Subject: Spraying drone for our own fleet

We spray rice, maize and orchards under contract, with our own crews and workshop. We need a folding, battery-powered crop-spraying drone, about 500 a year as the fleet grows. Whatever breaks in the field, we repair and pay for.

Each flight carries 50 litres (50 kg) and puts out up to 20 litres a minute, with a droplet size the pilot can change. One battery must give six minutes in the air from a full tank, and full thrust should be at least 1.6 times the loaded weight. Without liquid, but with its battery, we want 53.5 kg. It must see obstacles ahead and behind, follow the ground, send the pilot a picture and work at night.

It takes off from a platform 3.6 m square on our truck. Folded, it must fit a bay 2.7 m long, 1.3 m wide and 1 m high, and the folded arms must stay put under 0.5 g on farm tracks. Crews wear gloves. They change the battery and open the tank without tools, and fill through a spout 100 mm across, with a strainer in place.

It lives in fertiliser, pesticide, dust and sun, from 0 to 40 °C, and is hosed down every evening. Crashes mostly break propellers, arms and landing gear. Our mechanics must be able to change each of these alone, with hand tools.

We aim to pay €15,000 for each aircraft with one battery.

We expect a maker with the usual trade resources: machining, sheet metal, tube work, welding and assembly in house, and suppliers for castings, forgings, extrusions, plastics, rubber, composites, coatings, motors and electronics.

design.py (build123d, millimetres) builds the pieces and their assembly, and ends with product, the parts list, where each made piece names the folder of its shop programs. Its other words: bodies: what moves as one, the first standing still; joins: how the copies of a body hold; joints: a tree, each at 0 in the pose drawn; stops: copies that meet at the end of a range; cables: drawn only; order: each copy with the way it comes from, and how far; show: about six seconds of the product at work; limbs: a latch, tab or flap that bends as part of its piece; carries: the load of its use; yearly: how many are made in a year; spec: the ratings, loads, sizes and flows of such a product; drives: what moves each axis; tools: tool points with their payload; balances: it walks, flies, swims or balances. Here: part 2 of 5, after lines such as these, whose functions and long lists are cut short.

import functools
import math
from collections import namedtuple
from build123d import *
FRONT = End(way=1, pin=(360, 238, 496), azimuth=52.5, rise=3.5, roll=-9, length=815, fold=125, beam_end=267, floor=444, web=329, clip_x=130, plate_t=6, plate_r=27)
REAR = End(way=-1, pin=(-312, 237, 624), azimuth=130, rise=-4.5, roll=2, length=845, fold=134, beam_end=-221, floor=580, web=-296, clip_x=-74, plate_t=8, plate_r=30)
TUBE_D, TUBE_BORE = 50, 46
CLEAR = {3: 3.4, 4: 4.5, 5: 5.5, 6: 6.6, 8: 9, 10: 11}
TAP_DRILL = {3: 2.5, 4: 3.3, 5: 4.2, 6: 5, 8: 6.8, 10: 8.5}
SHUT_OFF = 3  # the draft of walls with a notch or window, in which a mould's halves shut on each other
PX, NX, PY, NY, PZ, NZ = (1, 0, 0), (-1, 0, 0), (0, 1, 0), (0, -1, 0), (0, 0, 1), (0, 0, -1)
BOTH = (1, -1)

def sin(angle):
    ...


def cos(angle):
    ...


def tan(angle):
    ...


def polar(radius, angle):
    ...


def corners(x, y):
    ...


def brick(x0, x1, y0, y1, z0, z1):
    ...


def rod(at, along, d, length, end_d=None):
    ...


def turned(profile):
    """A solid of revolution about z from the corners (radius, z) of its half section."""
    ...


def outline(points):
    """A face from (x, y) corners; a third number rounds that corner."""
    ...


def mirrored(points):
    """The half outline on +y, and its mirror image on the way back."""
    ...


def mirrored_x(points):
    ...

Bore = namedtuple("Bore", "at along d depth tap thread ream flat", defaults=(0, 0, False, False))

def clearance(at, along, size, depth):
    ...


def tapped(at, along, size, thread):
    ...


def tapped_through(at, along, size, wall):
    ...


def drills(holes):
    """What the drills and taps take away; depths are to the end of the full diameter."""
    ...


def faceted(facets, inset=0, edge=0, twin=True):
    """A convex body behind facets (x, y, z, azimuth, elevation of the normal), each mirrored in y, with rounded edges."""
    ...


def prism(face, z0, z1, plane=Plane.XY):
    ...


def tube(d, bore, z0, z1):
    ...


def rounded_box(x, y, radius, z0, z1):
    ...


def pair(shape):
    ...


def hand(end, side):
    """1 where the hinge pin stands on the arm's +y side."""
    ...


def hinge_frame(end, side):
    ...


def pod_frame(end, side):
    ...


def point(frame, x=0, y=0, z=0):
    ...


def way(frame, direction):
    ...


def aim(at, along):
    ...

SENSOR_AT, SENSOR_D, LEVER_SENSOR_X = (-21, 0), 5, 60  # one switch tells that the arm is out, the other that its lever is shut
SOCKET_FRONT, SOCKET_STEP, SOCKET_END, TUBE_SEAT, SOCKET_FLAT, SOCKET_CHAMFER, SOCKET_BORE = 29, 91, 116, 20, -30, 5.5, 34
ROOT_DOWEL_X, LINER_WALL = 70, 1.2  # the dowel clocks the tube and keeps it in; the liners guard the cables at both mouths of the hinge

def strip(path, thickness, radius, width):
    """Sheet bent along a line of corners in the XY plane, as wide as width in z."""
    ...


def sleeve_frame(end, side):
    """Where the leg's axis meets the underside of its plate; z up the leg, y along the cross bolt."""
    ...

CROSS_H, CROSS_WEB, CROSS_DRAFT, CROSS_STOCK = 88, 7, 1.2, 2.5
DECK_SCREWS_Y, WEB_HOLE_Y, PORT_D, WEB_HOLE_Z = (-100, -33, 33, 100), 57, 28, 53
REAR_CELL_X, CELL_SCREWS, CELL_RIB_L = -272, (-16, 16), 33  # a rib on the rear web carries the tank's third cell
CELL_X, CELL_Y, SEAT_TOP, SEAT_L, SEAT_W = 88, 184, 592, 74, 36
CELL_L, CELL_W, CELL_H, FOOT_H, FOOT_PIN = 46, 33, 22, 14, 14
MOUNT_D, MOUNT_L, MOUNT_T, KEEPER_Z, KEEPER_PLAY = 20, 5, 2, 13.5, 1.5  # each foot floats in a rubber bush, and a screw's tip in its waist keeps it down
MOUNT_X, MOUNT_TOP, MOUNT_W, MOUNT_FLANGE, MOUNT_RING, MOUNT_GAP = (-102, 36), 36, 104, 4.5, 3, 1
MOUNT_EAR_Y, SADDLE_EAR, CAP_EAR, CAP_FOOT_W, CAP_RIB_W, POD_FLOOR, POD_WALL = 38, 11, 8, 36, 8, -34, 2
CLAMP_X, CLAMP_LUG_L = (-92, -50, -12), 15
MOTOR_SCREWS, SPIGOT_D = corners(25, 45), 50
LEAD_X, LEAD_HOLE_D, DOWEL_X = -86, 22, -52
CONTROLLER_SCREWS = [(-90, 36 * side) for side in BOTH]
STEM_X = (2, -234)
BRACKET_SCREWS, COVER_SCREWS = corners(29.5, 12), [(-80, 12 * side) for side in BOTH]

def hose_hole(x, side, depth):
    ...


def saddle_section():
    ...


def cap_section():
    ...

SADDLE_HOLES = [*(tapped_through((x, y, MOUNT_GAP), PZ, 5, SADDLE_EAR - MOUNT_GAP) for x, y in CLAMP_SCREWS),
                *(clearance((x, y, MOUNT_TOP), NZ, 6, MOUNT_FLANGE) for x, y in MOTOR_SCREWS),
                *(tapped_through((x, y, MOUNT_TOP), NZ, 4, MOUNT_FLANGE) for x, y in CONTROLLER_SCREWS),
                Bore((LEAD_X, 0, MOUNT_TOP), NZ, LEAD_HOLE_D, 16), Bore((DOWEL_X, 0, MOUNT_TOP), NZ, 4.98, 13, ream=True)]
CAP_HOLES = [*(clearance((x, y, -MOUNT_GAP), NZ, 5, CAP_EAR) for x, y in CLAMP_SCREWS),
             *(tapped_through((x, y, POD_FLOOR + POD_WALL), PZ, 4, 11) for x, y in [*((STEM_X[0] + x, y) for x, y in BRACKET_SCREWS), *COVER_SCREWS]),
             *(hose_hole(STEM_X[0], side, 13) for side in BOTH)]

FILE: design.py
def relief(x0, x1, floor, edge):
    return outline([(x0, edge), (x0, floor, 6.5), (x1, floor, 6.5), (x1, edge)])


def saddle_reliefs():
    """Where the flange carries neither motor nor controller."""
    edge = MOUNT_W / 2 + 8
    return [relief(x0, x1, side * y, side * edge) for x0, x1, y in ((MOUNT_X[0] - 8, -36, 42), (-80, -36, 30), (-15, 15, 34)) for side in BOTH]


def ear_reliefs():
    """The ears of saddle and cap are left only round their screws."""
    gaps = zip(CLAMP_X, (*CLAMP_X[1:], MOUNT_X[1] + CLAMP_LUG_L))
    return [relief(x0 + CLAMP_LUG_L / 2, x1 - CLAMP_LUG_L / 2, side * (TUBE_D / 2 + MOUNT_RING), side * (MOUNT_EAR_Y + 8)) for x0, x1 in gaps for side in BOTH]


def rib_reliefs():
    """The cap's two ribs keep their full height only round their screws."""
    screws_x = sorted({COVER_SCREWS[0][0], *(STEM_X[0] + x for x, _ in BRACKET_SCREWS)})
    gaps = zip((MOUNT_X[0] - CLAMP_LUG_L, *screws_x), screws_x)
    return [outline(mirrored([(x0 + CLAMP_LUG_L / 2, CAP_FOOT_W / 2), (x1 - CLAMP_LUG_L / 2, CAP_FOOT_W / 2)])) for x0, x1 in gaps]


def make_saddle():
    with BuildPart() as part:
        extrude(Plane.YZ.offset(MOUNT_X[0]) * saddle_section(), MOUNT_X[1] - MOUNT_X[0])
        add(rod((0, 0, MOUNT_TOP - 3), PZ, SPIGOT_D, 5), mode=Mode.SUBTRACT)
        add([prism(face, MOUNT_TOP - MOUNT_FLANGE - 1, MOUNT_TOP + 1) for face in saddle_reliefs()], mode=Mode.SUBTRACT)
        add([prism(face, 0, SADDLE_EAR + 3) for face in ear_reliefs()], mode=Mode.SUBTRACT)
        add(drills(SADDLE_HOLES), mode=Mode.SUBTRACT)
    return part.part


def make_cap():
    with BuildPart() as part:
        extrude(Plane.YZ.offset(MOUNT_X[0]) * cap_section(), MOUNT_X[1] - MOUNT_X[0])
        add([prism(face, -CAP_EAR - 1, 0) for face in ear_reliefs()], mode=Mode.SUBTRACT)
        add([prism(face, POD_FLOOR, -TUBE_D / 2 - MOUNT_RING) for face in rib_reliefs()], mode=Mode.SUBTRACT)
        add(drills(CAP_HOLES), mode=Mode.SUBTRACT)
    return part.part


def latch_frame(end, side):
    """The hinge's own frame, with its pin on +y."""
    return hinge_frame(end, side) * Rot(90 - 90 * hand(end, side), 0, 0)


def make_arm_tube(end, side):
    """Roll-wrapped carbon, bought cut and drilled."""
    latch = pod_frame(end, side).inverse() * latch_frame(end, side)
    with BuildPart() as part:
        add(Plane.YZ * tube(TUBE_D, TUBE_BORE, TUBE_SEAT - end.length, MOUNT_X[1]))
        holes = [Bore((LEAD_X, 0, TUBE_D / 2), NZ, LEAD_HOLE_D, 8), Bore((DOWEL_X, 0, TUBE_D / 2), NZ, 5.1, 4),
                 Bore(point(latch, LEVER_SENSOR_X, -TUBE_D / 2), way(latch, PY), SENSOR_D + 0.1, 4), Bore(point(latch, ROOT_DOWEL_X, TUBE_D / 2), way(latch, NY), 5.05, 4)]
        add(drills(holes + [hose_hole(x, side, 14) for x in STEM_X if end is FRONT]), mode=Mode.SUBTRACT)
    return part.part


# ---------------------------------------------------------------- Motor: inside
BEARING_D, BEARING_W, BEARING_Z, SHAFT_D = 42, 12, (44, 70), 20  # 6004-2RS
BEARING_SEAT = BEARING_D - 0.02  # N7
HUB_D, MOTOR_FOOT = 54, 9
BELL_D, BELL_Z, BELL_WEB = 148, (50, 95), 86
STATOR_D, STATOR_BORE, STATOR_STACK, MAGNET_OVERHANG = 136, 94, 32, 0.5  # the stack fills the bell, down to its rim
MAGNET_D, MAGNET_Z = 145, (BELL_Z[0], BELL_Z[0] + STATOR_STACK + 2 * MAGNET_OVERHANG)
STATOR_Z = (MAGNET_Z[0] + MAGNET_OVERHANG, MAGNET_Z[1] - MAGNET_OVERHANG)
WINDING_R, WINDING_W, END_TURN = (51, 65.5), 7.2, 3.5
STATOR_HUB_D, STATOR_HUB_Z, STATOR_WEB_Z = 64, (57, 81), (66, 72)  # the stator's own hub, which is bonded onto the base
ROTOR_RATED, ROTOR_PEAK, ROTOR_RPM = 20, 30, 2600  # N m for good, N m for 10 s, and the controller's top speed
MAGNET_IRON = 2.3  # the steel ring behind the N42SH magnets carries all their flux, since the bell is aluminium
VENTS, VENT_DEEP, VENT_R, VENT_D, VENT_LAND = 12, 5.5, 58, 14, 9
BELL_RELIEF = (MAGNET_D - 4, 70, BELL_WEB, BELL_WEB + 1.5)  # outside the holder's screws the web carries only the magnets and their torque, and is thinner
HOLDER_SCREWS, RETAINER_D, RETAINER_T = corners(18, 22), 25, 3.5
PILOT_D, PILOT_TOP = 26, BELL_Z[1] + 3  # the bell's pilot centres the propeller
HUB_TOP = BEARING_Z[1] + BEARING_W
MOTOR_BASE_OUTSIDE = [(SPIGOT_D / 2 - 0.58, MOUNT_TOP - 2.5), (SPIGOT_D / 2 - 0.08, MOUNT_TOP - 2), (SPIGOT_D / 2 - 0.08, MOUNT_TOP), (59, MOUNT_TOP), (59, MOUNT_TOP + MOTOR_FOOT),
                      (30, MOUNT_TOP + MOTOR_FOOT), (30, STATOR_HUB_Z[0]), (HUB_D / 2 - 0.02, STATOR_HUB_Z[0]), (HUB_D / 2 - 0.02, HUB_TOP - 1), (HUB_D / 2 - 1, HUB_TOP)]
MOTOR_BASE_INSIDE = [(BEARING_D / 2 + 0.5, HUB_TOP), (BEARING_SEAT / 2, HUB_TOP - 0.5), (BEARING_SEAT / 2, BEARING_Z[1]), (18.5, BEARING_Z[1]), (18.5, BEARING_Z[0] + BEARING_W),
                     (BEARING_SEAT / 2, BEARING_Z[0] + BEARING_W), (BEARING_SEAT / 2, BEARING_Z[0] - 1), (BEARING_D / 2 + 0.5, BEARING_Z[0] - 2), (BEARING_D / 2 + 0.5, MOUNT_TOP - 2.5)]
MOTOR_BASE_HOLES = [tapped_through((x, y, MOUNT_TOP + MOTOR_FOOT), NZ, 6, MOTOR_FOOT) for x, y in MOTOR_SCREWS]


def make_motor_base():
    with BuildPart() as part:
        add(turned(MOTOR_BASE_OUTSIDE + MOTOR_BASE_INSIDE))
        for side in BOTH:
            add(prism(outline([(side * 52, 70), (side * 31, 34, 12), (side * 31, -34, 12), (side * 52, -70), (side * 80, 0)]), 30, 50), mode=Mode.SUBTRACT)
            add(prism(outline([(28, side * 70), (11, side * 32, 7), (-11, side * 32, 7), (-28, side * 70)]), 30, 50), mode=Mode.SUBTRACT)
        add(drills(MOTOR_BASE_HOLES), mode=Mode.SUBTRACT)
    return part.part


BELL_OUTSIDE = [(BELL_D / 2 - 0.5, BELL_Z[0]), (BELL_D / 2, BELL_Z[0] + 0.5), (BELL_D / 2, BELL_Z[1] - 6), (BELL_D / 2 - 3, BELL_Z[1]),
                (PILOT_D / 2 - 0.015, BELL_Z[1]), (PILOT_D / 2 - 0.015, PILOT_TOP - 0.4), (PILOT_D / 2 - 0.4, PILOT_TOP)]
BELL_INSIDE = [(SHAFT_D / 2, PILOT_TOP), (SHAFT_D / 2, BELL_WEB), (MAGNET_D / 2 - 2, BELL_WEB), (MAGNET_D / 2 - 2, MAGNET_Z[1]), (MAGNET_D / 2 + 0.02, MAGNET_Z[1]),
               (MAGNET_D / 2 + 0.02, BELL_Z[0] + 0.5), (MAGNET_D / 2 + 0.5, BELL_Z[0])]
BELL_HOLES = [*(tapped_through((x, y, BELL_Z[1]), NZ, 6, BELL_Z[1] - BELL_WEB) for x, y in HOLDER_SCREWS),
              *(Bore((*polar(VENT_R, 360 * k / VENTS), BELL_Z[1] - VENT_DEEP), NZ, VENT_D, 5) for k in range(VENTS))]


def bell_channel():
    """The channels in the bell's top throw the cooling air outward."""
    half = 180 / VENTS
    width = [(r, r * tan(half) - VENT_LAND / 2 / cos(half)) for r in (40, 84)]
    return outline(mirrored([(*width[0], 4.5), width[1]]))


def make_bell():
    with BuildPart() as part:
        add(turned(BELL_OUTSIDE + BELL_INSIDE))
        add(tube(*BELL_RELIEF), mode=Mode.SUBTRACT)
        with PolarLocations(0, VENTS):
            add(prism(bell_channel(), BELL_Z[1] - VENT_DEEP, BELL_Z[1] + 1), mode=Mode.SUBTRACT)
        add(drills(BELL_HOLES), mode=Mode.SUBTRACT)
    return part.part


SHAFT_Z = (BEARING_Z[0] + 0.3, PILOT_TOP - 0.3)
SHAFT = [(0, SHAFT_Z[0]), (SHAFT_D / 2 - 0.5, SHAFT_Z[0]), (SHAFT_D / 2, SHAFT_Z[0] + 0.5), (SHAFT_D / 2, HUB_TOP), (13, HUB_TOP), (13, BELL_WEB),
         (SHAFT_D / 2 - 0.015, BELL_WEB), (SHAFT_D / 2 - 0.015, SHAFT_Z[1] - 0.5), (SHAFT_D / 2 - 0.5, SHAFT_Z[1]), (0, SHAFT_Z[1])]
SHAFT_HOLES = [tapped((0, 0, SHAFT_Z[0]), PZ, 8, 15), tapped((0, 0, SHAFT_Z[1]), NZ, 8, 15)]


def make_shaft():
    with BuildPart() as part:
        add(turned(SHAFT))
        add(drills(SHAFT_HOLES), mode=Mode.SUBTRACT)
    return part.part


Ring = namedtuple("Ring", "d bore length")
SPACER = Ring(25, SHAFT_D + 0.2, BEARING_Z[1] - BEARING_Z[0] - BEARING_W)
RETAINER = Ring(RETAINER_D, 8.5, RETAINER_T)


def make_ring(ring):
    with BuildPart() as part:
        add(tube(ring.d, ring.bore, 0, ring.length))
    return part.part


def make_stator():
    with BuildPart() as part:
        add(tube(STATOR_HUB_D, HUB_D, *STATOR_HUB_Z))
        add(tube(STATOR_BORE, STATOR_HUB_D, *STATOR_WEB_Z))
        add(tube(STATOR_D, STATOR_BORE, *STATOR_Z))
        with PolarLocations(0, 36):
            add(brick(*WINDING_R, -WINDING_W / 2, WINDING_W / 2, STATOR_Z[0] - END_TURN, STATOR_Z[1] + END_TURN))
        with PolarLocations(39, 6):
            add(rod((0, 0, 60), PZ, 11, 20), mode=Mode.SUBTRACT)
    return part.part


def make_magnet_ring():
    with BuildPart() as part:
        add(tube(MAGNET_D, STATOR_D + 1.2, *MAGNET_Z))
        with PolarLocations(0, 42):
            add(brick(60, MAGNET_D / 2 - MAGNET_IRON, -0.8, 0.8, 0, 100), mode=Mode.SUBTRACT)
    return part.part


def make_controller():
    """Potted 150 A speed controller in a finned case; its leads come in from below through a seal, to screw terminals behind the cover at its inboard end."""
    with BuildPart() as part:
        add(brick(-116, -77, -30, 30, MOUNT_TOP, 48))
        add(brick(-98, -82, -42, 42, MOUNT_TOP, MOUNT_TOP + 6))
        add(prism(outline([(-126, 47), (-77, 47), (-77, 74), (-80, 77), (-122, 77), (-126, 73)]), -31, 31, Plane.XZ))
        add(prism(outline([(-142, 42), (-128, 38), (-128, 50), (-124, 50), (-124, 68), (-138, 68), (-142, 63)]), -22, 22, Plane.XZ))
        add([brick(-144, -141, -17, 17, 45, 61), *(rod((-144, side * 13, 53), NX, 4.5, 1.5) for side in BOTH)])
        add(pair(brick(-130, -70, 30.2, 32, 61, 62)), mode=Mode.SUBTRACT)  # the seam of its case
        for x, y in corners(19, 29):
            add([rod((x - 102, y, 50), PZ, 9, 10), rod((x - 102, y, 63), PZ, 9, 14), rod((x - 102, y, 60), PZ, 7.5, 3), rod((x - 102, y, 77), PZ, 5.5, 2)])
        with Locations(*[(0, 7 * k, 0) for k in range(-3, 4)]):
            add(brick(-130, -70, -1.8, 1.8, 70, 80), mode=Mode.SUBTRACT)
        add(drills([clearance((x, y, MOUNT_TOP + 6), NZ, 4, 6) for x, y in CONTROLLER_SCREWS]), mode=Mode.SUBTRACT)
    return part.part


# ---------------------------------------------------------------- Pod cover
POD_TOP, POD_D, POD_RIBS, POD_NOTCH, POD_VENT_Z, POD_BLEND = 46, 144, (-101, -81), 42, 32, 1.5
NOSE_FLOOR, POD_END, RIB_Z, RIB_W, RIB_SLANT = POD_FLOOR - 3, -126, (-8, 22), 11, 14
POD_BOX = [(0, 0, POD_TOP + 20, 0, 90), (0, 0, POD_FLOOR, 0, -90), (0, 56, 30, 90, -1.5), (0, 55, -12, 90, -48), (POD_END + 6, 0, 20, 180, -2), (POD_END + 6, 0, -18, 180, -42),
           (POD_END + 6, 50, 20, 135, -2), (60, 0, 10, 0, -2), (22, 55.5, 10, 48, -6), (22, 48, -20, 55, -45)]
POD_NOSE = [(0, 0, POD_TOP + 19, 0, 90), (0, 0, NOSE_FLOOR, 0, -90), (78, 0, 10, 0, -2), (78, 0, 4, 0, -18), (69, 0, -27, 0, -66), (60, 25, 10, 90, -2), (60, 24, -20, 90, -25),
            (77, 19, 20, 45, -4), (40, 0, NOSE_FLOOR, 180, -10)]  # it runs up to the rim, so that the core draws
POD_COLLAR = [(0, 0, POD_TOP + 17, 0, 90), (0, 0, POD_FLOOR - 2, 0, -90), (0, 58, 30, 90, -1.5), (0, 57, -13, 90, -48), (POD_END, 0, 20, 180, -2), (POD_END + 1, 0, -22, 180, -42),
              (POD_END, 50, 20, 135, -2), (-108, 0, -12, 0, -2)]
POD_CHEEK = [(0, 0, POD_TOP + 18, 0, 90), (0, 0, -20, 0, -90), (-20, 74, 30, 90, -1.5), (-20, 73, 12, 90, -55), (-40, 74, 30, 140, -2), (-4, 74, 30, 40, -2)]
BEACON_AT, BEACON_D = (53, 0), 18


@functools.cache
def pod_body(inset):
    """The cover's outside, with every valley rounded, or its room."""
    r = POD_D / 2 - inset
    skirt = turned([(0, 4 + inset), (r - 20 + 0.4 * inset, 4 + inset), (r - 0.5, 26 + 0.4 * inset, 4 - inset), (r + 0.4, POD_TOP + 16), (0, POD_TOP + 16)])
    with BuildPart() as body:
        add(faceted(POD_BOX, inset, 4 - inset))
        for bulge in (*(faceted(facets, inset, 4 - inset) for facets in (POD_COLLAR, POD_CHEEK, POD_NOSE)), skirt):
            add(bulge)
            if not inset:
                fillet(body.edges(Select.NEW), POD_BLEND)
    return body.part


def pod_openings():
    """What the cavity's steel forms, all along z."""
    spots = [*((STEM_X[0] + x, y) for x, y in BRACKET_SCREWS), *COVER_SCREWS]
    return [*(rod((x, y, POD_FLOOR - 1), PZ, CLEAR[4], 1 + POD_WALL) for x, y in spots), rod((*BEACON_AT, NOSE_FLOOR - 1), PZ, BEACON_D, 22),
            *(Pos(STEM_X[0], side * 40, 0) * rounded_box(26, 24, 6, POD_FLOOR - 1, -10) for side in BOTH)]


def pod_notches():
    """For the tube, and two for the cooling air; all open toward the rim."""
    vent = prism(outline([(-6, POD_VENT_Z, 4), (6, POD_VENT_Z, 4), (7.5, 60), (-7.5, 60)]), 60, 80, Plane.YZ)
    return [prism(outline([(-26, -26, 25), (26, -26, 25), (27, 60), (-27, 60)]), -140, -110, Plane.YZ), *(Rot(0, 0, side * POD_NOTCH) * vent for side in BOTH)]


def make_pod_cover():
    with BuildPart() as part:
        add(pod_body(0))
        for x in POD_RIBS:
            rib = outline([(x + RIB_SLANT, RIB_Z[0]), (x + RIB_SLANT + RIB_W, RIB_Z[0]), (x + RIB_W, RIB_Z[1]), (x, RIB_Z[1])])
            add(pair(prism(rib, -58, -54.5, Plane.XZ)))
            fillet(part.edges(Select.NEW), POD_WALL / 2)
        add(pod_body(POD_WALL), mode=Mode.SUBTRACT)
        split(bisect_by=Plane.XY.offset(POD_TOP), keep=Keep.BOTTOM)
        add([*pod_notches(), *pod_openings()], mode=Mode.SUBTRACT)
    return part.part


# ---------------------------------------------------------------- Blade holder and blades
BLADE_PIVOT, PROPELLER_D, BLADE_SWING = 46, 1422, 80
ROOT_D, ROOT_H, SHANK_W, BLADE_WASHER, BLADE_PAD = 40, 19, 34, 1, 1.25  # the pad is squeezed to the washer's thickness
BLADE_SLEEVE = Ring(11.9, 8.2, ROOT_H + 2 * BLADE_WASHER)
BLADE_BUSH = Ring(24, 12, ROOT_H)  # moulded in, it spreads the blade's 6.9 kN over a solid eye
HOLDER_Z = BELL_Z[1] + 9
BLADE_Z = HOLDER_Z + BLADE_WASHER + ROOT_H / 2
STRAP_Z, STRAP_T, STRAP_SCREWS, HOLDER_RIB = HOLDER_Z + BLADE_SLEEVE.length, 6, (-19, 19), 14.5
HOLDER_HOLES = [*(tapped_through((side * BLADE_PIVOT, 0, HOLDER_Z), NZ, 8, HOLDER_Z - BELL_Z[1]) for side in BOTH), *(tapped((x, 0, STRAP_Z), NZ, 5, 12) for x in STRAP_SCREWS),
                *(clearance((x, y, HOLDER_Z), NZ, 6, HOLDER_Z - BELL_Z[1]) for x, y in HOLDER_SCREWS)]


def make_holder():
    """The flanks of its centre block stop the folding blades."""
    touch = BLADE_PIVOT - SHANK_W / 2 / sin(BLADE_SWING)
    with BuildPart() as part:
        extrude(Plane.XY.offset(BELL_Z[1]) * outline([(s * x, s * y, r) for s in BOTH for x, y, r in ((37, -30, 4), (65, -17, 14), (65, 17, 14), (37, 30, 4))]), STRAP_Z - BELL_Z[1])
        for turn in (0, 180):
            add(Rot(0, 0, turn) * prism(outline(mirrored([(touch, 0), (touch + 40 / tan(BLADE_SWING), 40), (80, 40)])), HOLDER_Z, STRAP_Z + 1), mode=Mode.SUBTRACT)
            add(Rot(0, 0, turn) * rod((BLADE_PIVOT, 0, HOLDER_Z), PZ, ROOT_D + 3, 30), mode=Mode.SUBTRACT)
            add(Rot(0, 0, turn) * prism(outline(mirrored_x([(25, HOLDER_RIB + 1, 6.5), (27, 40)])), HOLDER_Z, STRAP_Z + 1), mode=Mode.SUBTRACT)
        add(rod((0, 0, 90), PZ, PILOT_D, 40), mode=Mode.SUBTRACT)
        add(drills(HOLDER_HOLES), mode=Mode.SUBTRACT)
    return part.part


def strap_face():
    with BuildSketch() as face:
        SlotOverall(2 * BLADE_PIVOT + 30, 30)
        with Locations((BLADE_PIVOT, 0), (-BLADE_PIVOT, 0)):
            Circle(8.2 / 2, mode=Mode.SUBTRACT)
        with Locations(*[(x, 0) for x in STRAP_SCREWS]):
            Circle(CLEAR[5] / 2, mode=Mode.SUBTRACT)
    return face.sketch


def make_strap():
    with BuildPart() as part:
        extrude(strap_face(), STRAP_T)
    return part.part

# span from the pivot, leading edge, trailing edge, height of the chord at y = 0, pitch angle, thickness
BLADE_ROWS = [(26, 16.6, -16.6, 0, 0, 15), (38, 17, -18, 0, 3, 14), (52, 18, -29, 0, 8, 13), (70, 23, -48, 1, 12, 12), (95, 28, -61, 2, 14, 11.5), (135, 30, -63, 3, 14, 11), (200, 29, -59, 4, 13, 10.5),
              (300, 25, -52, 4, 11, 9.2), (400, 20, -46, 3, 9, 7.6), (500, 14, -41, 0, 8, 5.8), (570, 9, -38, -4, 7, 4.4), (615, 3, -36, -9, 7, 3.4), (645, -6, -35, -15, 7, 2.6),
              (PROPELLER_D / 2 - BLADE_PIVOT, -18, -36, -22, 7, 2)]
# The blade is thick inboard, for stiffness in torsion, and its section is full at the nose, to keep the mass near the lift: it would flutter only above 3000 rpm
BLADE_STATIONS, BLADE_FULLNESS = (0, 0.04, 0.14, 0.3, 0.5, 0.75, 1), (0, 0.62, 0.97, 0.97, 0.66, 0.24, 0)
BLADE_CAMBER, BLADE_LAND, NECK_LANDS = 0.05, 0.8, {26: 14.5, 38: 9, 52: 3.5}  # the edges thicken toward the neck
SHANK_L, SHANK_T = 27, 15.5


def blade_mean(row, t):
    """The point of the mean line at t, from the leading edge (0) to the trailing edge (1)."""
    span, lead, trail, height, pitch, _ = row
    y = lead + (trail - lead) * t
    return Vector(span, y, height + y * tan(pitch) + 4 * BLADE_CAMBER * min(1, pitch / 7) * (lead - trail) * t * (1 - t))


def blade_section(row):
    land = NECK_LANDS.get(row[0], BLADE_LAND)
    top, bottom = ([blade_mean(row, t) + Vector(0, 0, side * (land + (row[5] - land) * f) / 2) for t, f in zip(BLADE_STATIONS, BLADE_FULLNESS)] for side in BOTH)
    knots = [math.sqrt(t) for t in BLADE_STATIONS]
    return Wire([Edge.make_spline(top, parameters=knots), Edge.make_line(top[-1], bottom[-1]), Edge.make_spline(bottom, parameters=knots), Edge.make_line(bottom[0], top[0])])


def make_blade(turn):
    """Origin at the pivot; turn: 1 runs anticlockwise seen from above, -1 is its mirror image."""
    with BuildPart() as part:
        extrude(outline(mirrored([(0, SHANK_W / 2), (SHANK_L, SHANK_W / 2)])), SHANK_T / 2, both=True, taper=1)
        add([rod((0, 0, 0), (0, 0, up), ROOT_D, ROOT_H / 2, ROOT_D - 0.4) for up in BOTH])
        add(Solid.make_loft([blade_section(row) for row in BLADE_ROWS]))
        add(rod((0, 0, -ROOT_H), PZ, BLADE_BUSH.d, 2 * ROOT_H), mode=Mode.SUBTRACT)
        if turn < 0:
            mirror(about=Plane.XZ, mode=Mode.REPLACE)
    return part.part


# ---------------------------------------------------------------- Atomiser: origin at the knuckle, the stem on +y
KNUCKLE_DROP, BRACKET_T, BRACKET_L, BRACKET_W, LUG_Y, LUG_R = 66, 4, 68, 36, (-13, -3), 24.8
BRACKET_TOP = KNUCKLE_DROP + POD_FLOOR
STEM_Y, STEM_WALL, STEM_END, STEM_FLANGE, STEM_SWING = 14, 2.5, -176, 4, 70
STEM_ROWS = [(15, 27, 30, 9), (-20, 34, 30.8, 12.5), (-53, 35.2, 33, 13.6), (-86, 36.6, 35.5, 14.8), (-118, 38, 38, 16), (-128, 40.4, 40.4, 17.7), (-140, 44, 44, 20.2), (-154, 49, 49, 23.5), (-168, 53.6, 53.6, 26.6), (STEM_END, 54, 54, 26.8)]  # z, width in x and in y, corner
STEM_COWL, COWL_X = [(12, -34), (38, -46), (43, -158), (27.5, STEM_END), (24.5, STEM_END), (16, -118)], 6.5  # the hose lies between two cheeks
BARREL_D, BARREL_Y, STEM_INSERT_Y, STEM_INSERT_D = 24, LUG_Y[1] + 1.7, STEM_Y + 15.25, 8  # the barrel squeezes the friction washer by 0.3
STEM_SOCKET_AT, STEM_SOCKET_D = (0, STEM_Y + 15.85, -27), 9
STEM_SCREWS, STEM_FLUTE = [polar(23, 45 + 90 * k) for k in range(4)], [(5.4, -146), (5.7, -124), (6.1, -100), (6.4, -76), (6.7, -53), (7.1, -30)]  # the flutes let a key reach the screws
STOP_PIN_AT, STOP_PIN_D, STEM_RIB_X, STEM_RIB_END, STEM_RIB_BLEND = (19.2, -9.3), 5, 5.6, -14, 0.8
BRACKET_HOLES = {"top": [clearance((x, y, BRACKET_TOP), NZ, 4, BRACKET_T) for x, y in BRACKET_SCREWS],
                 "side": [Bore((0, LUG_Y[0], 0), PY, 6.1, 13), *(Bore((side * STOP_PIN_AT[0], LUG_Y[0], STOP_PIN_AT[1]), PY, STOP_PIN_D - 0.02, 13, ream=True) for side in BOTH)]}


def make_bracket():
    under = BRACKET_TOP - BRACKET_T
    with BuildPart() as part:
        add(brick(-BRACKET_L / 2, BRACKET_L / 2, -BRACKET_W / 2, BRACKET_W / 2, under, BRACKET_TOP))
        add(prism(outline(mirrored_x([(LUG_R, -LUG_R, 20), (LUG_R, 4, 30), (LUG_R - 3, under, 3.1), (LUG_R + 2, under), (LUG_R + 2, under + 1)])), -LUG_Y[1], -LUG_Y[0], Plane.XZ))
        add(drills([*BRACKET_HOLES["top"], *BRACKET_HOLES["side"]]), mode=Mode.SUBTRACT)
    return part.part


@functools.cache
def stem_body(inset):
    """The stem's outside, or its room, which is open at the bottom."""
    rows = [(z - inset if k == 0 else z, *sizes) for k, (z, *sizes) in enumerate(STEM_ROWS)]
    with BuildPart() as body:
        for z, x, y, corner in rows:
            with BuildSketch(Plane.XY.offset(z)):
                with Locations((0, STEM_Y)):
                    RectangleRounded(x - 2 * inset, y - 2 * inset, corner - inset)
        loft(ruled=True)
        floor = STEM_END + (-1 if inset > 2 else STEM_FLANGE)
        flute = turned([(0, floor), (5 + inset, floor), *((r + inset, z) for r, z in STEM_FLUTE), (0, STEM_FLUTE[-1][1])])
        with Locations(*[(1.08 * x, STEM_Y + 1.08 * y) for x, y in STEM_SCREWS]):
            add(flute, mode=Mode.SUBTRACT)
    return body.part


STEM_HOLES = [Bore((0, STEM_Y - 17, 0), PY, 6.1, 36), Bore((0, STEM_INSERT_Y, 0), NY, STEM_INSERT_D - 0.1, 9), Bore(STEM_SOCKET_AT, NY, STEM_SOCKET_D, 6)]


def stem_ribs():
    """Two along the knob's stud carry its clamping force, and one at each side backs the wall that meets the stop pin."""
    def rib(at):
        return outline([(at - 0.7, STEM_RIB_END), (at + 0.7, STEM_RIB_END), (at + 1, STEM_ROWS[0][0]), (at - 1, STEM_ROWS[0][0])])

    ribs = [*(prism(rib(side * STEM_RIB_X), -40, 10, Plane.XZ) for side in BOTH), *(prism(rib(STEM_Y - 2), side * STEM_RIB_X, side * 20, Plane.YZ) for side in BOTH)]
    return [each & stem_body(STEM_WALL / 2) for each in ribs]


def stem_room():
    """What the core forms: the ribs part its top into five cells, whose corners are rounded."""
    room, top = stem_body(STEM_WALL), brick(-40, 40, -40, 40, STEM_RIB_END, STEM_ROWS[0][0])
    cells = ((room & top) - stem_ribs()).solids()
    return room - top + [cell.fillet(STEM_RIB_BLEND, [edge for edge in cell.edges() if edge.center().Z > STEM_RIB_END + 1]) for cell in cells]


def stem_barrel():
    return rod((0, BARREL_Y, 0), PY, BARREL_D, 10, BARREL_D + 0.3)


def stem_moulding():
    cheek = prism(outline(STEM_COWL), -3, 3, Plane.YZ) & prism(outline([(-2, STEM_END), (2, STEM_END), (0.6, -30), (-0.6, -30)]), -60, 0, Plane.XZ)
    with BuildPart() as part:
        add(stem_body(0))
        add([Pos(side * COWL_X, STEM_Y, 0) * cheek for side in BOTH])
        fillet([edge for edge in part.edges(Select.NEW) if edge.bounding_box().size.Z > 2], STEM_WALL / 2)
        add(stem_barrel())
        add(stem_room(), mode=Mode.SUBTRACT)
        add([rod((x, STEM_Y + y, STEM_END), PZ, CLEAR[3], STEM_FLANGE) for x, y in STEM_SCREWS], mode=Mode.SUBTRACT)
    return part.part


def make_stem():
    with BuildPart() as part:
        add(stem_moulding())
        add(drills(STEM_HOLES), mode=Mode.SUBTRACT)
    return part.part


# the spray head: origin on its axis at the stem's end
HEAD_L, HEAD_FLOOR, HEAD_ROOM, FEED_Z, FEED_R, SEAL_D, SEAL_H, DISC_SHAFT = 67, -51, 39, -57.5, 13, 12, 4, 6
DISC_MOTOR_D, DISC_MOTOR_L, DISC_DRIVER_L, DISC_FLATS = 38, 48, 12, 5  # flinging 6 L/min at 15000 rpm takes 0.2 N m, which two flats pass to the disc
HEAD_OUTSIDE = [(30.5, -HEAD_L), (31, 0.5 - HEAD_L), (31, 3 - HEAD_L), (24.5, 3 - HEAD_L), (24.5, -20), (27, -20), (27, -0.4), (26.6, 0)]
HEAD_RECESS_D, HEAD_RECESS_Z = 45, -13
HEAD_INSIDE = [(HEAD_ROOM / 2, 0), (HEAD_ROOM / 2, HEAD_RECESS_Z), (HEAD_RECESS_D / 2, HEAD_RECESS_Z), (HEAD_RECESS_D / 2, HEAD_FLOOR),
               (4, HEAD_FLOOR), (4, SEAL_H - HEAD_L), (SEAL_D / 2, SEAL_H - HEAD_L), (SEAL_D / 2, -HEAD_L)]
DISC_MOTOR_SCREWS = [(12.5 * side, 0) for side in BOTH]
HEAD_HOLES = [*(tapped((x, y, 0), NZ, 3, 9) for x, y in STEM_SCREWS), *(clearance((x, y, -HEAD_L), PZ, 3, HEAD_FLOOR + HEAD_L) for x, y in DISC_MOTOR_SCREWS),
              *(Bore((x, y, -HEAD_L), PZ, 6, 4, flat=True) for x, y in DISC_MOTOR_SCREWS),
              Bore((0, 24.5, FEED_Z), NY, TAP_DRILL[8], 13, 8, 8), Bore((0, FEED_R, -HEAD_L), PZ, 5, FEED_Z + HEAD_L),
              Bore((0, -24.5, HEAD_FLOOR + 1.2), PY, 3, 3.5)]  # the last one drains the motor's room
DISC_D, DISC_T, DISC_Z, DISC_RIBS, DISC_HUB, DISC_LIP = 73, 2, -HEAD_L - 8, 24, 7.5, 2.5


def make_head():
    with BuildPart() as part:
        add(turned(HEAD_OUTSIDE + HEAD_INSIDE))
        add(drills(HEAD_HOLES), mode=Mode.SUBTRACT)
    return part.part


def make_disc():
    """Liquid falls into the ring between hub and ribs, and the ribs fling it off the rim."""
    with BuildPart() as part:
        add(turned([(CLEAR[3] / 2, 0), (DISC_D / 2 - 6, 0), (DISC_D / 2, DISC_LIP), (DISC_D / 2 - 0.1, DISC_LIP + DISC_T), (DISC_D / 2 - 6.5, DISC_T), (6.2, DISC_T), (6, DISC_HUB), (CLEAR[3] / 2, DISC_HUB)]))
        with PolarLocations(0, DISC_RIBS):
            add(Solid.make_wedge(17, 4, 1.4, 0.1, 0.08, 16.9, 1.32, Plane((18, 0.7, 1.9), x_dir=PX, z_dir=NY)))
        add(rod((0, 0, 2.5), PZ, DISC_SHAFT + 0.05, 6) & brick(-DISC_FLATS / 2 - 0.03, DISC_FLATS / 2 + 0.03, -4, 4, 0, 10), mode=Mode.SUBTRACT)
    return part.part


COLLAR_L, COLLAR_SLIT, COLLAR_SCREW_Z, COLLAR_SCREWS = BRACKET_L, 3, -29.5, (-13, 13)
COLLAR_HOLES = [*(tapped_through((x, y, POD_FLOOR), PZ, 4, 13) for x, y in BRACKET_SCREWS), hose_hole(0, 1, 13),
                *(clearance((x, -CAP_FOOT_W / 2, COLLAR_SCREW_Z), PY, 4, CAP_FOOT_W / 2 - 1.5) for x in COLLAR_SCREWS),
                *(tapped_through((x, CAP_FOOT_W / 2, COLLAR_SCREW_Z), NY, 4, CAP_FOOT_W / 2 - 1) for x in COLLAR_SCREWS)]


def collar_section():
    with BuildSketch() as section:
        Circle(TUBE_D / 2 + MOUNT_RING)
        add(outline([(-CAP_FOOT_W / 2, 0), (-CAP_FOOT_W / 2, POD_FLOOR, 0.5), (CAP_FOOT_W / 2, POD_FLOOR, 0.5), (CAP_FOOT_W / 2, 0)]))
        Circle(TUBE_D / 2, mode=Mode.SUBTRACT)
    return section.sketch


def make_collar():
    with BuildPart() as part:
        extrude(Plane.YZ * collar_section(), COLLAR_L / 2, both=True)
        with Locations((0, 0, POD_FLOOR)):
            Box(COLLAR_L, COLLAR_SLIT, 30, mode=Mode.SUBTRACT)
        add(drills(COLLAR_HOLES), mode=Mode.SUBTRACT)
    return part.part


BLANK_T, BLANK_TAB, BLANK_TAB_W = 2, 18, 30
BLANK_HOLES = [clearance((x, y, 0), NZ, 4, BLANK_T) for x, y in BRACKET_SCREWS]
BLANK_PATH = [(-BRACKET_W / 2, -BLANK_T / 2), (BRACKET_W / 2 + 4, -BLANK_T / 2), (BRACKET_W / 2 + 4, -BLANK_TAB)]


def make_blank():
    """Takes the bracket's place under the rear pods; its tab stands across y."""
    with BuildPart() as part:
        add(Plane.YZ * strip(BLANK_PATH, BLANK_T, BLANK_T, BRACKET_L))
        for side in BOTH:
            add(brick(side * BLANK_TAB_W / 2, side * 40, BRACKET_W / 2 - 0.5, 40, -30, 5), mode=Mode.SUBTRACT)
        add(drills(BLANK_HOLES), mode=Mode.SUBTRACT)
    return part.part


# ---------------------------------------------------------------- Tank: facets are (x, y, z, azimuth, elevation of the normal)
TANK_WALL, TANK_EDGE, TANK_BLEND, TANK_BACK, TANK_FRONT = 3.5, 10, 6, -237, 146
BOSS_D, BOSS_T = 22, 2  # the flange of a threaded boss, spin-welded to the tank
CELL_PAD = SEAT_TOP + CELL_H + FOOT_H + BOSS_T
DECK_T = 3
BEAK_Z = REAR.floor + CROSS_H + DECK_T + CELL_H + FOOT_H + BOSS_T
TANK_TOP = [(0, 0, 828, 0, 90), (0, 138, 810, 90, 74), (0, 200, 722, 90, 35), (0, 200, 640, 90, 0), (-238, 166, 700, 99, 0),
            (TANK_BACK, 0, 700, 180, 0), (TANK_BACK, 0, 736, 180, 24), (-206, 134, 810, 100, 27), (78, 0, 792, 0, 50), (TANK_FRONT, 0, 600, 0, 0), (-110, 159, 630, 110, -52), (0, 0, 540, 0, -90)]
SUMP_FLOOR, SUMP_SLOPE = (-179, 0, 312), 23
TANK_SUMP = [(0, 0, 700, 0, 90), (0, 159, 520, 90, 0), (TANK_BACK, 130, 560, 99, 0), (TANK_BACK, 0, 500, 180, 0), (TANK_FRONT, 0, 500, 0, 0),
             (0, 159, 470, 90, -16), (TANK_BACK, 130, 520, 100, -9), (*SUMP_FLOOR, 0, SUMP_SLOPE - 90), (TANK_BACK, 0, 336, 180, -62)]
KEEL_Z = 304
TANK_KEEL = [(0, 0, 400, 0, 90), (0, 0, KEEL_Z, 0, -90), (-175, 0, KEEL_Z, 180, -66), (-215, 0, 340, 180, 0), (-72, 0, KEEL_Z, 0, -15), (-120, 44, KEEL_Z, 90, -35), (-120, 70, 350, 90, 0)]
TANK_BEAK = [(0, 0, 800, 0, 90), (-296, 0, 745, 180, 42), (-296, 0, 730, 180, 0), (-296, 33, 730, 105, 0), (0, 0, BEAK_Z, 0, -90), (-190, 0, 730, 0, 0)]
# three ribs stiffen the back wall, and fade out toward its edges
BACK_RIBS, BACK_RIB_X, BACK_RIB_W = {435: 60, 525: 74, 615: 74}, TANK_BACK - 9, 26  # z: half the length of the crest
TANK_RIBS = [[(BACK_RIB_X, 0, z, 180, 0), (BACK_RIB_X, half, z, 164, 0), *((BACK_RIB_X, 0, z + up * BACK_RIB_W / 2, 180, up * 50) for up in BOTH),
              (0, half + 42, z, 90, 0), (TANK_BACK + 30, 0, z, 0, 0)] for z, half in BACK_RIBS.items()]
CELL_POCKET = [(88, 186, CELL_PAD, 0, 90), (119, 186, CELL_PAD, 0, 68), (54, 186, CELL_PAD, 180, 72), (88, 164, 600, -90, 0), (88, 230, 600, 90, 0), (88, 186, 540, 0, -90)]
TANK_SCOOP = [(-95, 122, 405, -76, 15), (-95, 122, 405, -104, 8), (-95, 122, 405, -90, -40), (-95, 200, 400, 90, 0)]
TANK_CREASE = [(3, 141, 425, -66, 19), (3, 141, 425, -114, 19), (3, 141, 330, 0, -90), (3, 200, 425, 90, 0)]
# three beads keep the front wall off the battery, and a ridge halves the floor's span; its upper flank still drains
BEAD_Z, BEAD_DEEP, BEAD_W, RIDGE_X, RIDGE_H = (490, 545, 660), 14, 14, 33, 10
TANK_BEADS = [[(TANK_FRONT - BEAD_DEEP, 0, z, 180, 0), (TANK_FRONT + 20, 0, z, 0, 0), *((TANK_FRONT - BEAD_DEEP, 0, z + up * BEAD_W / 2, 180, up * 60) for up in BOTH),
               *((0, side * 230, z, side * 90, 0) for side in BOTH)] for z in BEAD_Z]
RIDGE_TOP = (RIDGE_X, 0, SUMP_FLOOR[2] + (RIDGE_X - SUMP_FLOOR[0]) * tan(SUMP_SLOPE) + RIDGE_H / cos(SUMP_SLOPE))
TANK_RIDGE = [(*RIDGE_TOP, 180, 25), (*RIDGE_TOP, 180, 87), (0, 0, 370, 0, -90), (120, 0, 400, 0, 0), *((0, side * 200, 400, side * 90, 0) for side in BOTH)]
NECK_X, NECK_D, NECK_ROOT_D, NECK_SHOULDER, NECK_TOP, OUTLET_PITCH = -81, 165, 170, 862, 885, 3
FILLER_LEAD, FILLER_GROOVE, FILLER_DEEP, FILLER_START, BASKET_D, BASKET_SEAT = 8, 4, 3, -4, 137, 4  # a square thread: the cap is off in two turns
FILLER_CHAMFER = FILLER_DEEP + 0.2  # at both ends, so that the thread runs out without a feather edge
OUTLET_X, OUTLET_D, OUTLET_END = -120, 60, 285
Neck = namedtuple("Neck", "d length hole bore")  # threaded fittings, spin-welded into the tank's openings
FILLER_NECK, OUTLET_NECK, NECK_LEAD = Neck(NECK_D, NECK_TOP - NECK_SHOULDER, 140, 132), Neck(OUTLET_D, KEEL_Z - OUTLET_END, 50, 44), 2
PUMP_PAD, METER_PAD = (Pos(x, 0, SUMP_FLOOR[2] + (x - SUMP_FLOOR[0]) * tan(SUMP_SLOPE)) * Rot(0, 180 - SUMP_SLOPE, 0) for x in (-15, 85))  # z out of the tank
PUMP_NUTS, METER_NUTS, TANK_NUT_D = corners(24, 62), [(0, 46 * side) for side in BOTH], 12
BLEED_AT, BLEED_D, BLEED_TIP = [(13, 22 * side) for side in BOTH], 8, 16  # each pump's chamber vents up into the tank, so that it floods by itself
CELL_SPOTS = [(CELL_X, CELL_Y, CELL_PAD), (CELL_X, -CELL_Y, CELL_PAD), (REAR_CELL_X, 0, BEAK_Z)]
TANK_NUTS = [*(aim(at, NZ) for at in CELL_SPOTS), *(PUMP_PAD * Pos(x, y, 0) for x, y in PUMP_NUTS), *(METER_PAD * Pos(x, y, 0) for x, y in METER_NUTS)]
GAUGE_D, GAUGE_FLANGE_D, GAUGE_THREAD = 18, 28, 10  # the level gauge screws in from outside, into a boss of its own
TANK_HOLES = [*(Bore(point(at), way(at, NZ), TANK_NUT_D, TANK_WALL + 2) for at in TANK_NUTS), *(Bore(point(PUMP_PAD, x, y), way(PUMP_PAD, NZ), BLEED_D, TANK_WALL + 2) for x, y in BLEED_AT),
              Bore(point(PUMP_PAD), way(PUMP_PAD, NZ), GAUGE_D, TANK_WALL + 2),
              Bore((OUTLET_X, 0, KEEL_Z), PZ, OUTLET_NECK.hole, TANK_WALL + 1, flat=True), Bore((NECK_X, 0, NECK_SHOULDER), NZ, FILLER_NECK.hole, TANK_WALL + 1, flat=True)]


@functools.cache
def tank_body(inset):
    """The tank's outside, or the room that lies inset behind it."""
    top, root, lip = NECK_SHOULDER - inset, NECK_ROOT_D / 2 - inset, TANK_BLEND - inset
    filler = [(0, 780), (root, 780), (root, top, lip), (0, top)]
    with BuildPart() as body:
        add([faceted(facets, inset, TANK_EDGE - inset) for facets in (TANK_TOP, TANK_SUMP)])
        for bulge in (*(faceted(facets, inset, TANK_EDGE - inset) for facets in (TANK_BEAK, TANK_KEEL, *TANK_RIBS)), Pos(NECK_X, 0, 0) * turned(filler)):
            add(bulge)
            fillet(body.edges(Select.NEW), TANK_BLEND + inset)
        for facets in (TANK_SCOOP, CELL_POCKET, TANK_CREASE):
            add(pair(faceted(facets, -inset, 7 + inset, twin=False)), mode=Mode.SUBTRACT)
            fillet(body.edges(Select.NEW), lip)
        for facets in (*TANK_BEADS, TANK_RIDGE):
            add(faceted(facets, -inset, 4 + inset, twin=False), mode=Mode.SUBTRACT)
            fillet(body.edges(Select.NEW), lip)
    return body.part


def make_tank():
    with BuildPart() as part:
        add(tank_body(0))
        add(tank_body(TANK_WALL), mode=Mode.SUBTRACT)
        add(drills(TANK_HOLES), mode=Mode.SUBTRACT)
    return part.part


def neck_section(size):
    """Origin on the welding face; the spigot centres it in the tank's wall."""
    r, spigot, top = size.d / 2, size.hole / 2 - 0.1, size.length
    return [(size.bore / 2, top), (r - NECK_LEAD, top), (r - NECK_LEAD, top - OUTLET_PITCH), (r, top - OUTLET_PITCH - NECK_LEAD), (r, 0), (spigot, 0), (spigot, -TANK_WALL), (size.bore / 2, -TANK_WALL)]


def make_neck(size):
    with BuildPart() as part:
        add(turned(neck_section(size)))
    return part.part


def filler_section():
    """As a neck, with a seat for the basket."""
    (bore, top), seat, r = neck_section(FILLER_NECK)[0], BASKET_D / 2 + 0.4, NECK_D / 2
    return [(bore, top - BASKET_SEAT), (seat, top - BASKET_SEAT), (seat, top), (r - FILLER_CHAMFER, top), (r, top - FILLER_CHAMFER), (r, FILLER_CHAMFER), (r - FILLER_CHAMFER, 0),
            *neck_section(FILLER_NECK)[5:]]


def make_filler_neck():
    root, half = NECK_D / 2 - FILLER_DEEP, FILLER_GROOVE / 2
    section = Plane.XZ * outline([(root, -half), (root + 5, -half), (root + 5, half), (root, half)])
    groove = Solid.sweep(section.face(), Edge.make_helix(FILLER_LEAD, FILLER_LEAD, root), is_frenet=True)
    with BuildPart() as part:
        add(turned(filler_section()))
        for turn in range(-1, 4):
            add(Pos(0, 0, FILLER_START + turn * FILLER_LEAD) * groove, mode=Mode.SUBTRACT)
    return part.part


LID_D, LID_SKIRT, LID_WALL, LID_RIM, GASKET_T, VENT_HOLE = 171, 21, 3, 17, 2, 12.5
LID_Z, LID_GROOVE, LID_GRIPS = NECK_TOP + 0.8 * GASKET_T, (0.5, 2.5), 8
LID_LUGS, LID_LUG_R, LID_LUG_T, LID_LUG_SPAN = range(180, 540, 60), NECK_D / 2 - FILLER_DEEP + 0.4, 3, 20  # they run in the neck's thread; the mould reaches each through a window
GASKET, LID_BEAD = Ring(159, 140, GASKET_T), 1.3  # the gasket is stretched over a bead under the cap


def sector(profile, span):
    return Rot(0, 0, -span / 2) * Solid.revolve((Plane.XZ * outline(profile)).face(), span, Axis.Z)


def lug_frame(angle):
    """On a lug's top, which bears on the thread's upper flank."""
    z = NECK_SHOULDER + FILLER_START + FILLER_LEAD * (1 + angle / 360) + FILLER_GROOVE / 2 - LID_Z - 0.03
    return Rot(0, 0, angle) * Pos(0, 0, z) * Rot(math.degrees(FILLER_LEAD / math.pi / NECK_D), 0, 0)


def lid_windows():
    bore, low = NECK_D / 2 + 0.5, 1 - LID_SKIRT
    foot = sector([(LID_LUG_R, low - 1), (bore, low - 1), (bore, low), (LID_LUG_R, low)], LID_LUG_SPAN).faces().sort_by(Axis.Z)[-1]
    window = Solid.extrude_taper(foot, (0, 0, LID_RIM - low), -SHUT_OFF) & rod((0, 0, low), PZ, 2 * bore, LID_RIM - low, 2 * bore + 0.8)
    return [(Rot(0, 0, angle) * window) & (lug_frame(angle) * brick(0, 100, -50, 50, 0, 50)) for angle in LID_LUGS]


def make_lid():
    """Origin on the gasket; above a groove, a ring wall with grips stands round the breather."""
    r, bore, bead, (low, high) = LID_D / 2, NECK_D / 2 + 0.3, GASKET.bore / 2 + 0.3, LID_GROOVE
    with BuildPart() as part:
        add(turned([(VENT_HOLE / 2, 0), (bead - 2, 0), (bead - 1.8, -LID_BEAD), (bead, -LID_BEAD), (bead + 0.05, 0), (bore, 0), (bore + 0.2, -LID_SKIRT), (r + 0.8, -LID_SKIRT), (r + 0.8, 2.5 - LID_SKIRT), (r, 3 - LID_SKIRT), (r, low), (r - 1, low), (r - 1, high),
                    (r - 0.2, high), (r - 0.4, LID_RIM), (bore + 0.3, LID_RIM), (bore + 0.1, LID_WALL), (VENT_HOLE / 2, LID_WALL)]))
        with PolarLocations(0, LID_GRIPS):
            add(sector([(r - 1, high), (r + 0.6, high), (r + 0.4, LID_RIM), (r - 1, LID_RIM)], 180 / LID_GRIPS))
        lug = sector([(LID_LUG_R, -LID_SKIRT), (bore + 1, -LID_SKIRT), (bore + 1, 0), (LID_LUG_R, 0)], LID_LUG_SPAN)
        add([(Rot(0, 0, angle) * lug) & (lug_frame(angle) * brick(0, 100, -50, 50, -LID_LUG_T, 0)) for angle in LID_LUGS])
        add(lid_windows(), mode=Mode.SUBTRACT)
    return part.part


FOOT_WAIST, FOOT_WAIST_R, FOOT_TIP = (KEEPER_Z - CELL_H - 3, KEEPER_Z - CELL_H + 3.5), 3, -15.5
PAD_L, PAD_W, PAD_T = 58, 26, 6  # each foot clamps a pad, which bears on the tank beside its walls, so that the boss and its weld carry no weight
FOOT_TOP = FOOT_H + BOSS_T - PAD_T
TANK_FOOT = [(0, FOOT_TIP), (FOOT_PIN / 2 - 2, FOOT_TIP), (FOOT_PIN / 2, FOOT_TIP + 2), (FOOT_PIN / 2, FOOT_WAIST[0]), *((FOOT_WAIST_R, z) for z in FOOT_WAIST), (FOOT_PIN / 2, FOOT_WAIST[1]),
             (FOOT_PIN / 2, MOUNT_T), (12, MOUNT_T), (12, 5), (13, FOOT_TOP - 2), (13, FOOT_TOP), (2.2, FOOT_TOP), (2.2, FOOT_TOP + 2), (3, FOOT_TOP + 2), (3, FOOT_H + 9.4), (2.4, FOOT_H + 10), (0, FOOT_H + 10)]
PAD_SEAT = Bore((0, 0, PAD_T), NZ, BOSS_D + 0.5, BOSS_T, flat=True)


def tank_pad_face():
    with BuildSketch() as face:
        RectangleRounded(PAD_L, PAD_W, 8)
        Circle(CLEAR[6] / 2, mode=Mode.SUBTRACT)
    return face.sketch


def make_tank_pad():
    with BuildPart() as part:
        extrude(tank_pad_face(), PAD_T)
        add(drills([PAD_SEAT]), mode=Mode.SUBTRACT)
    return part.part


def make_tank_foot():
    with BuildPart() as part:
        add(turned(TANK_FOOT))
    return part.part


PUMP_AT, PUMP_EAR_Y, PUMP_PLATE_T, PUMP_PLATE_L, PUMP_EAR = (26, 72), 96, 2, 72, 39
PUMP_WINDOW, PUMP_SCREWS = (40, 84, 8), [(x, 30) for x in (4, 27)]  # x and z on the pad
PUMP_BRACKET_PATH = [(side * (PUMP_EAR_Y + PUMP_PLATE_T / 2), z) for side in BOTH for z in (PUMP_EAR, BOSS_T + PUMP_PLATE_T / 2)[::side]]
PUMP_BRACKET_HOLES = [*(clearance((x, y, BOSS_T), PZ, 6, PUMP_PLATE_T) for x, y in PUMP_NUTS), *(clearance((x, side * PUMP_EAR_Y, z), (0, side, 0), 5, PUMP_PLATE_T) for x, z in PUMP_SCREWS for side in BOTH)]


def make_pump_bracket():
    with BuildPart() as part:
        add(Plane.YZ * strip(PUMP_BRACKET_PATH, PUMP_PLATE_T, PUMP_PLATE_T, PUMP_PLATE_L))
        add(rounded_box(*PUMP_WINDOW, 0, 6), mode=Mode.SUBTRACT)
        add(drills(PUMP_BRACKET_HOLES), mode=Mode.SUBTRACT)
    return part.part


# ---------------------------------------------------------------- Nose and tail housings
SHELL_WALL, SHELL_EDGE, SHELL_BLEND, SEAM_BAND = 2.2, 7, 3.5, 7
Housing = namedtuple("Housing", "end seam back centre floor roof notch plan top valleys chin hollows")
NOSE = Housing(FRONT, seam=497, back=341, centre=385, floor=396, roof=607.2, notch=(428, 548),
               plan=((400, 194, 90), (436, 194, 44), (472, 156, 17), (497, 70, 5)),
               top=((440, 160, 626, 0, 88), (494, 70, 522, 5, 26), (470, 156, 522, 17, 14), (400, 192, 540, 90, 6), (434, 192, 540, 44, 6), (262, 0, 540, 180, SHUT_OFF), (262, 0, 590, 180, 50)),
               valleys=(((400, 0, 607.2, 0, -90), (400, 100, 607.2, 90, -66), (0, 0, 700, 0, 90), (600, 0, 600, 0, 0), (200, 0, 600, 180, 0)),
                        ((341, 0, 497, 0, -SHUT_OFF), (300, 124, 497, 90, -SHUT_OFF), (0, 0, 700, 0, 90), (0, 0, 400, 0, -90), (200, 0, 600, 180, 0))),
               chin=((400, 0, 382, 0, -90), (492, 70, 485, 3, -17), (468, 156, 487, 33, -26), (400, 193, 470, 90, -13), (456, 0, 411, 0, -64), (370, 176, 398, 90, -50), (341, 0, 497, 180, -SHUT_OFF), (345, 0, 400, 180, -45)),
               hollows=(((400, 0, 396, 0, 90), (400, 92, 396, 90, 68), (0, 0, 300, 0, -90), (600, 0, 400, 0, 0), (200, 0, 400, 180, 0)),))
TAIL = Housing(REAR, seam=633, back=-308, centre=-425, floor=532, roof=753.2, notch=(566, 684),
               plan=((-400, 168, 90), (-520, 152, 106), (-548, 105, 163)),
               top=((-308, 150, 779, 180, 86), (-400, 166, 700, 90, 7), (-526, 150, 700, 106, 4), (-547, 105, 735, 168, 16), (-308, 0, 633, 0, SHUT_OFF), (-312, 150, 720, 45, 4)),
               valleys=(((-400, 0, 753.2, 0, -90), (-400, 92, 753.2, 90, -40), (0, 0, 850, 0, 90), (-650, 0, 750, 180, 0), (-200, 0, 750, 0, 0)),),
               chin=((-400, 0, 532, 0, -90), (-400, 167, 605, 90, -17), (-545, 105, 600, 166, -20), (-518, 150, 605, 112, -13), (-308, 0, 633, 0, -SHUT_OFF), (-310, 0, 572, 0, -52)), hollows=())
# in the frame of a housing's floor, x outward: the bay in which the forward radar looks out; the rear one looks through its wall
RADAR_WINDOW = (54, 20, 75)
RADAR_BAY = [(69, 0, 77, 180, 1), (100, 0, 88, 180, 76), (0, 0, 94, 0, 90), (0, 0, -10, 0, -90), (73, 70, 17, 118, 24), (190, 0, 50, 0, 0)]  # its back stands upright
FLOOR_WINDOWS = {NOSE: (0, 0, 66, 82), TAIL: (-4, 30, 40, 28)}  # x, y, length, width
CHIN_DRAIN_AT, CHIN_DRAIN_D = (380, 140), 5  # the nose's two troughs lie below its floor's window, and each has a drain
POSTS, POST_BOSS, CARRIER_T, RADAR_T = corners(25, 76), 24, 2, 16
LAMP_AT, LAMP_D, LAMP_WAIST = ((167, 443), (164, 411)), 21, 11
ANTENNA_AT, ANTENNA_HOLE = (-484, 126), 13
GLAND_D = 26


def floor_frame(housing):
    return Pos(housing.centre, 0, housing.floor) * Rot(0, 0, 0 if housing is NOSE else 180)


def deck_z(housing):
    return housing.end.floor + CROSS_H


@functools.cache
def shell_body(housing, up, inset, bay=True):
    """A housing's half above (up = 1) or below its seam; it runs on past the seam."""
    walls = [(x, y, housing.seam, azimuth, SHUT_OFF * up) for x, y, azimuth in housing.plan]
    with BuildPart() as body:
        add(faceted([*walls, *(housing.top if up > 0 else housing.chin), (0, 0, housing.seam - 20 * up, 0, -90 * up)], inset, SHELL_EDGE - inset))
        for facets in housing.valleys if up > 0 else housing.hollows:
            add(faceted(facets, -inset, 4 + inset), mode=Mode.SUBTRACT)
            fillet(body.edges(Select.NEW), SHELL_BLEND - inset)
        if up < 0 and bay and housing is NOSE:
            add(floor_frame(housing) * faceted(RADAR_BAY, -inset, 2 + inset), mode=Mode.SUBTRACT)
            if inset:
                fillet(body.edges(Select.NEW), SHELL_BLEND - inset)
    return body.part


def seam_band(housing, up):
    """The rim that stands 1 proud on both sides of the seam."""
    walls = [(x, y, housing.seam, azimuth, SHUT_OFF * up) for x, y, azimuth in housing.plan]
    limit = housing.back + housing.end.way * 30
    band = faceted([*walls, (limit, 0, 0, 180 if housing is NOSE else 0, 0), (0, 0, 900, 0, 90), (0, 0, 300, 0, -90)], -1, SHELL_EDGE + 1)
    return band & brick(-600, 600, -300, 300, housing.seam, housing.seam + up * SEAM_BAND)


def band_relief():
    """Above the radar's bay the nose's rim stands far from the wall, and is cored out from the seam"""
    x, y, azimuth = NOSE.plan[-1]
    facets = [(x, y, NOSE.seam, azimuth, -SHUT_OFF), (0, 0, NOSE.seam - SEAM_BAND + 1, 0, -90), (0, 0, NOSE.seam + 10, 0, 90), (0, y + 6, NOSE.seam, 90, -SHUT_OFF), (x - 20, 0, NOSE.seam, 180, 0)]
    return faceted(facets, SHELL_WALL, SHELL_WALL / 2)


def shell_notches(housing, up):
    """Room for the hinges, the deck and the cables, open toward the seam."""
    end, (low, high) = housing.end, housing.notch
    plan = Pos(*end.pin) * Rot(0, 0, end.azimuth)
    side = [point(plan, x, -end.way * 57)[:2] for x in (-100, 60)]
    inner = housing.back - end.way * 100
    room = prism(outline([(side[0][0], 123), *side, (inner, side[1][1]), (inner, 123)]), low, high)
    cuts = [*pair(room), *(rod((housing.back - 8, y, housing.seam), PX, GLAND_D, 16) for y in (WEB_HOLE_Y, -WEB_HOLE_Y))]
    if up > 0:
        cuts.append(brick(inner, housing.back + end.way * 8, -124, 124, low, deck_z(housing) + DECK_T + 0.5))
    if up < 0 and housing is TAIL:
        cuts += [*pair(rod(sleeve_frame(end, 1).position + Vector(-7, 0, -45), PZ, 80, 120)), *pair(brick(housing.back - 8, inner, STRUT_Y - STRUT_W / 2 - 2, 140, low + 8, high))]
    if up > 0 and housing is NOSE:
        cuts.append(prism(outline(mirrored_x([(BOX_Y + 2.5, low), (BOX_Y + 1, BOX_Z[1] + BOX_WALL + 1, 1)])), 330, 350, Plane.YZ))
    return cuts


def roof_holes(housing):
    holes = [rod(point(floor_frame(housing), x, y, housing.roof - housing.floor - SHELL_WALL), PZ, CLEAR[4], 5) for x, y in POSTS]
    return holes + [rod((ANTENNA_AT[0], side * ANTENNA_AT[1], 755), PZ, ANTENNA_HOLE, 20) for side in BOTH if housing is TAIL]


def make_top_shell(housing):
    with BuildPart() as part:
        add(shell_body(housing, 1, 0))
        add(seam_band(housing, 1))
        add(shell_body(housing, 1, SHELL_WALL), mode=Mode.SUBTRACT)
        split(bisect_by=Plane.XY.offset(housing.seam))
        add([*shell_notches(housing, 1), *roof_holes(housing)], mode=Mode.SUBTRACT)
    return part.part


def lamp_prism(grow, x0, x1):
    (y0, z0), (y1, z1) = LAMP_AT
    with BuildPart() as part:
        with BuildSketch(Plane.YZ.offset(x0)):
            with Locations(*LAMP_AT):
                Circle(LAMP_D / 2 + grow)
            add(outline([(y + s * (LAMP_WAIST / 2 + grow), z) for y, z, s in ((y0, z0, 1), (y0, z0, -1), (y1, z1, -1), (y1, z1, 1))]))
        extrude(amount=x1 - x0)
    return part.part

def nose_windows(reach=480):
    """For the radar and the two lamps."""
    width, low, high = RADAR_WINDOW
    return [floor_frame(NOSE) * brick(52, 80, -width / 2, width / 2, low, high), *pair(lamp_prism(0, 390, reach))]


def floor_window(housing):
    x, y, *size = FLOOR_WINDOWS[housing]
    return floor_frame(housing) * Pos(x, y, 0) * rounded_box(*size, 2, -1, SHELL_WALL + 1)


def chin_drains(housing):
    (x, y), bottom = CHIN_DRAIN_AT, housing.chin[0][2]
    return [rod((x, side * y, bottom - 1), PZ, CHIN_DRAIN_D, SHELL_WALL + 2) for side in BOTH if housing is NOSE]


def chin_bosses(housing):
    """Each has the seat of an insert, and is cored below it."""
    boss = turned([(0, 1), (5.3, 1), (5, POST_BOSS), (2.5, POST_BOSS), (2.5, POST_BOSS - 8.5), (2.4, POST_BOSS - 8.5), (2.2, SHELL_WALL), (0, SHELL_WALL)])
    return [floor_frame(housing) * Pos(x, y, 0) * boss for x, y in POSTS]


def make_chin_shell(housing):
    with BuildPart() as part:
        add(shell_body(housing, -1, 0))
        add(seam_band(housing, -1))
        add(shell_body(housing, -1, SHELL_WALL), mode=Mode.SUBTRACT)
        split(bisect_by=Plane.XY.offset(housing.seam), keep=Keep.BOTTOM)
        add(chin_bosses(housing))
        add([*shell_notches(housing, -1), *([*nose_windows(), band_relief()] if housing is NOSE else []), floor_window(housing), *chin_drains(housing)], mode=Mode.SUBTRACT)
    return part.part


# the sensor carrier, in the frame of a housing's floor
CARRIER_W, CARRIER_LEG_W, CARRIER_BEND_X, CARRIER_LEG, CARRIER_SHOULDER = 168, 70, 48, 62, 34
CARRIER_PATH = [(-34, POST_BOSS + CARRIER_T / 2), (CARRIER_BEND_X, POST_BOSS + CARRIER_T / 2), (CARRIER_BEND_X, POST_BOSS + CARRIER_T / 2 + CARRIER_LEG)]
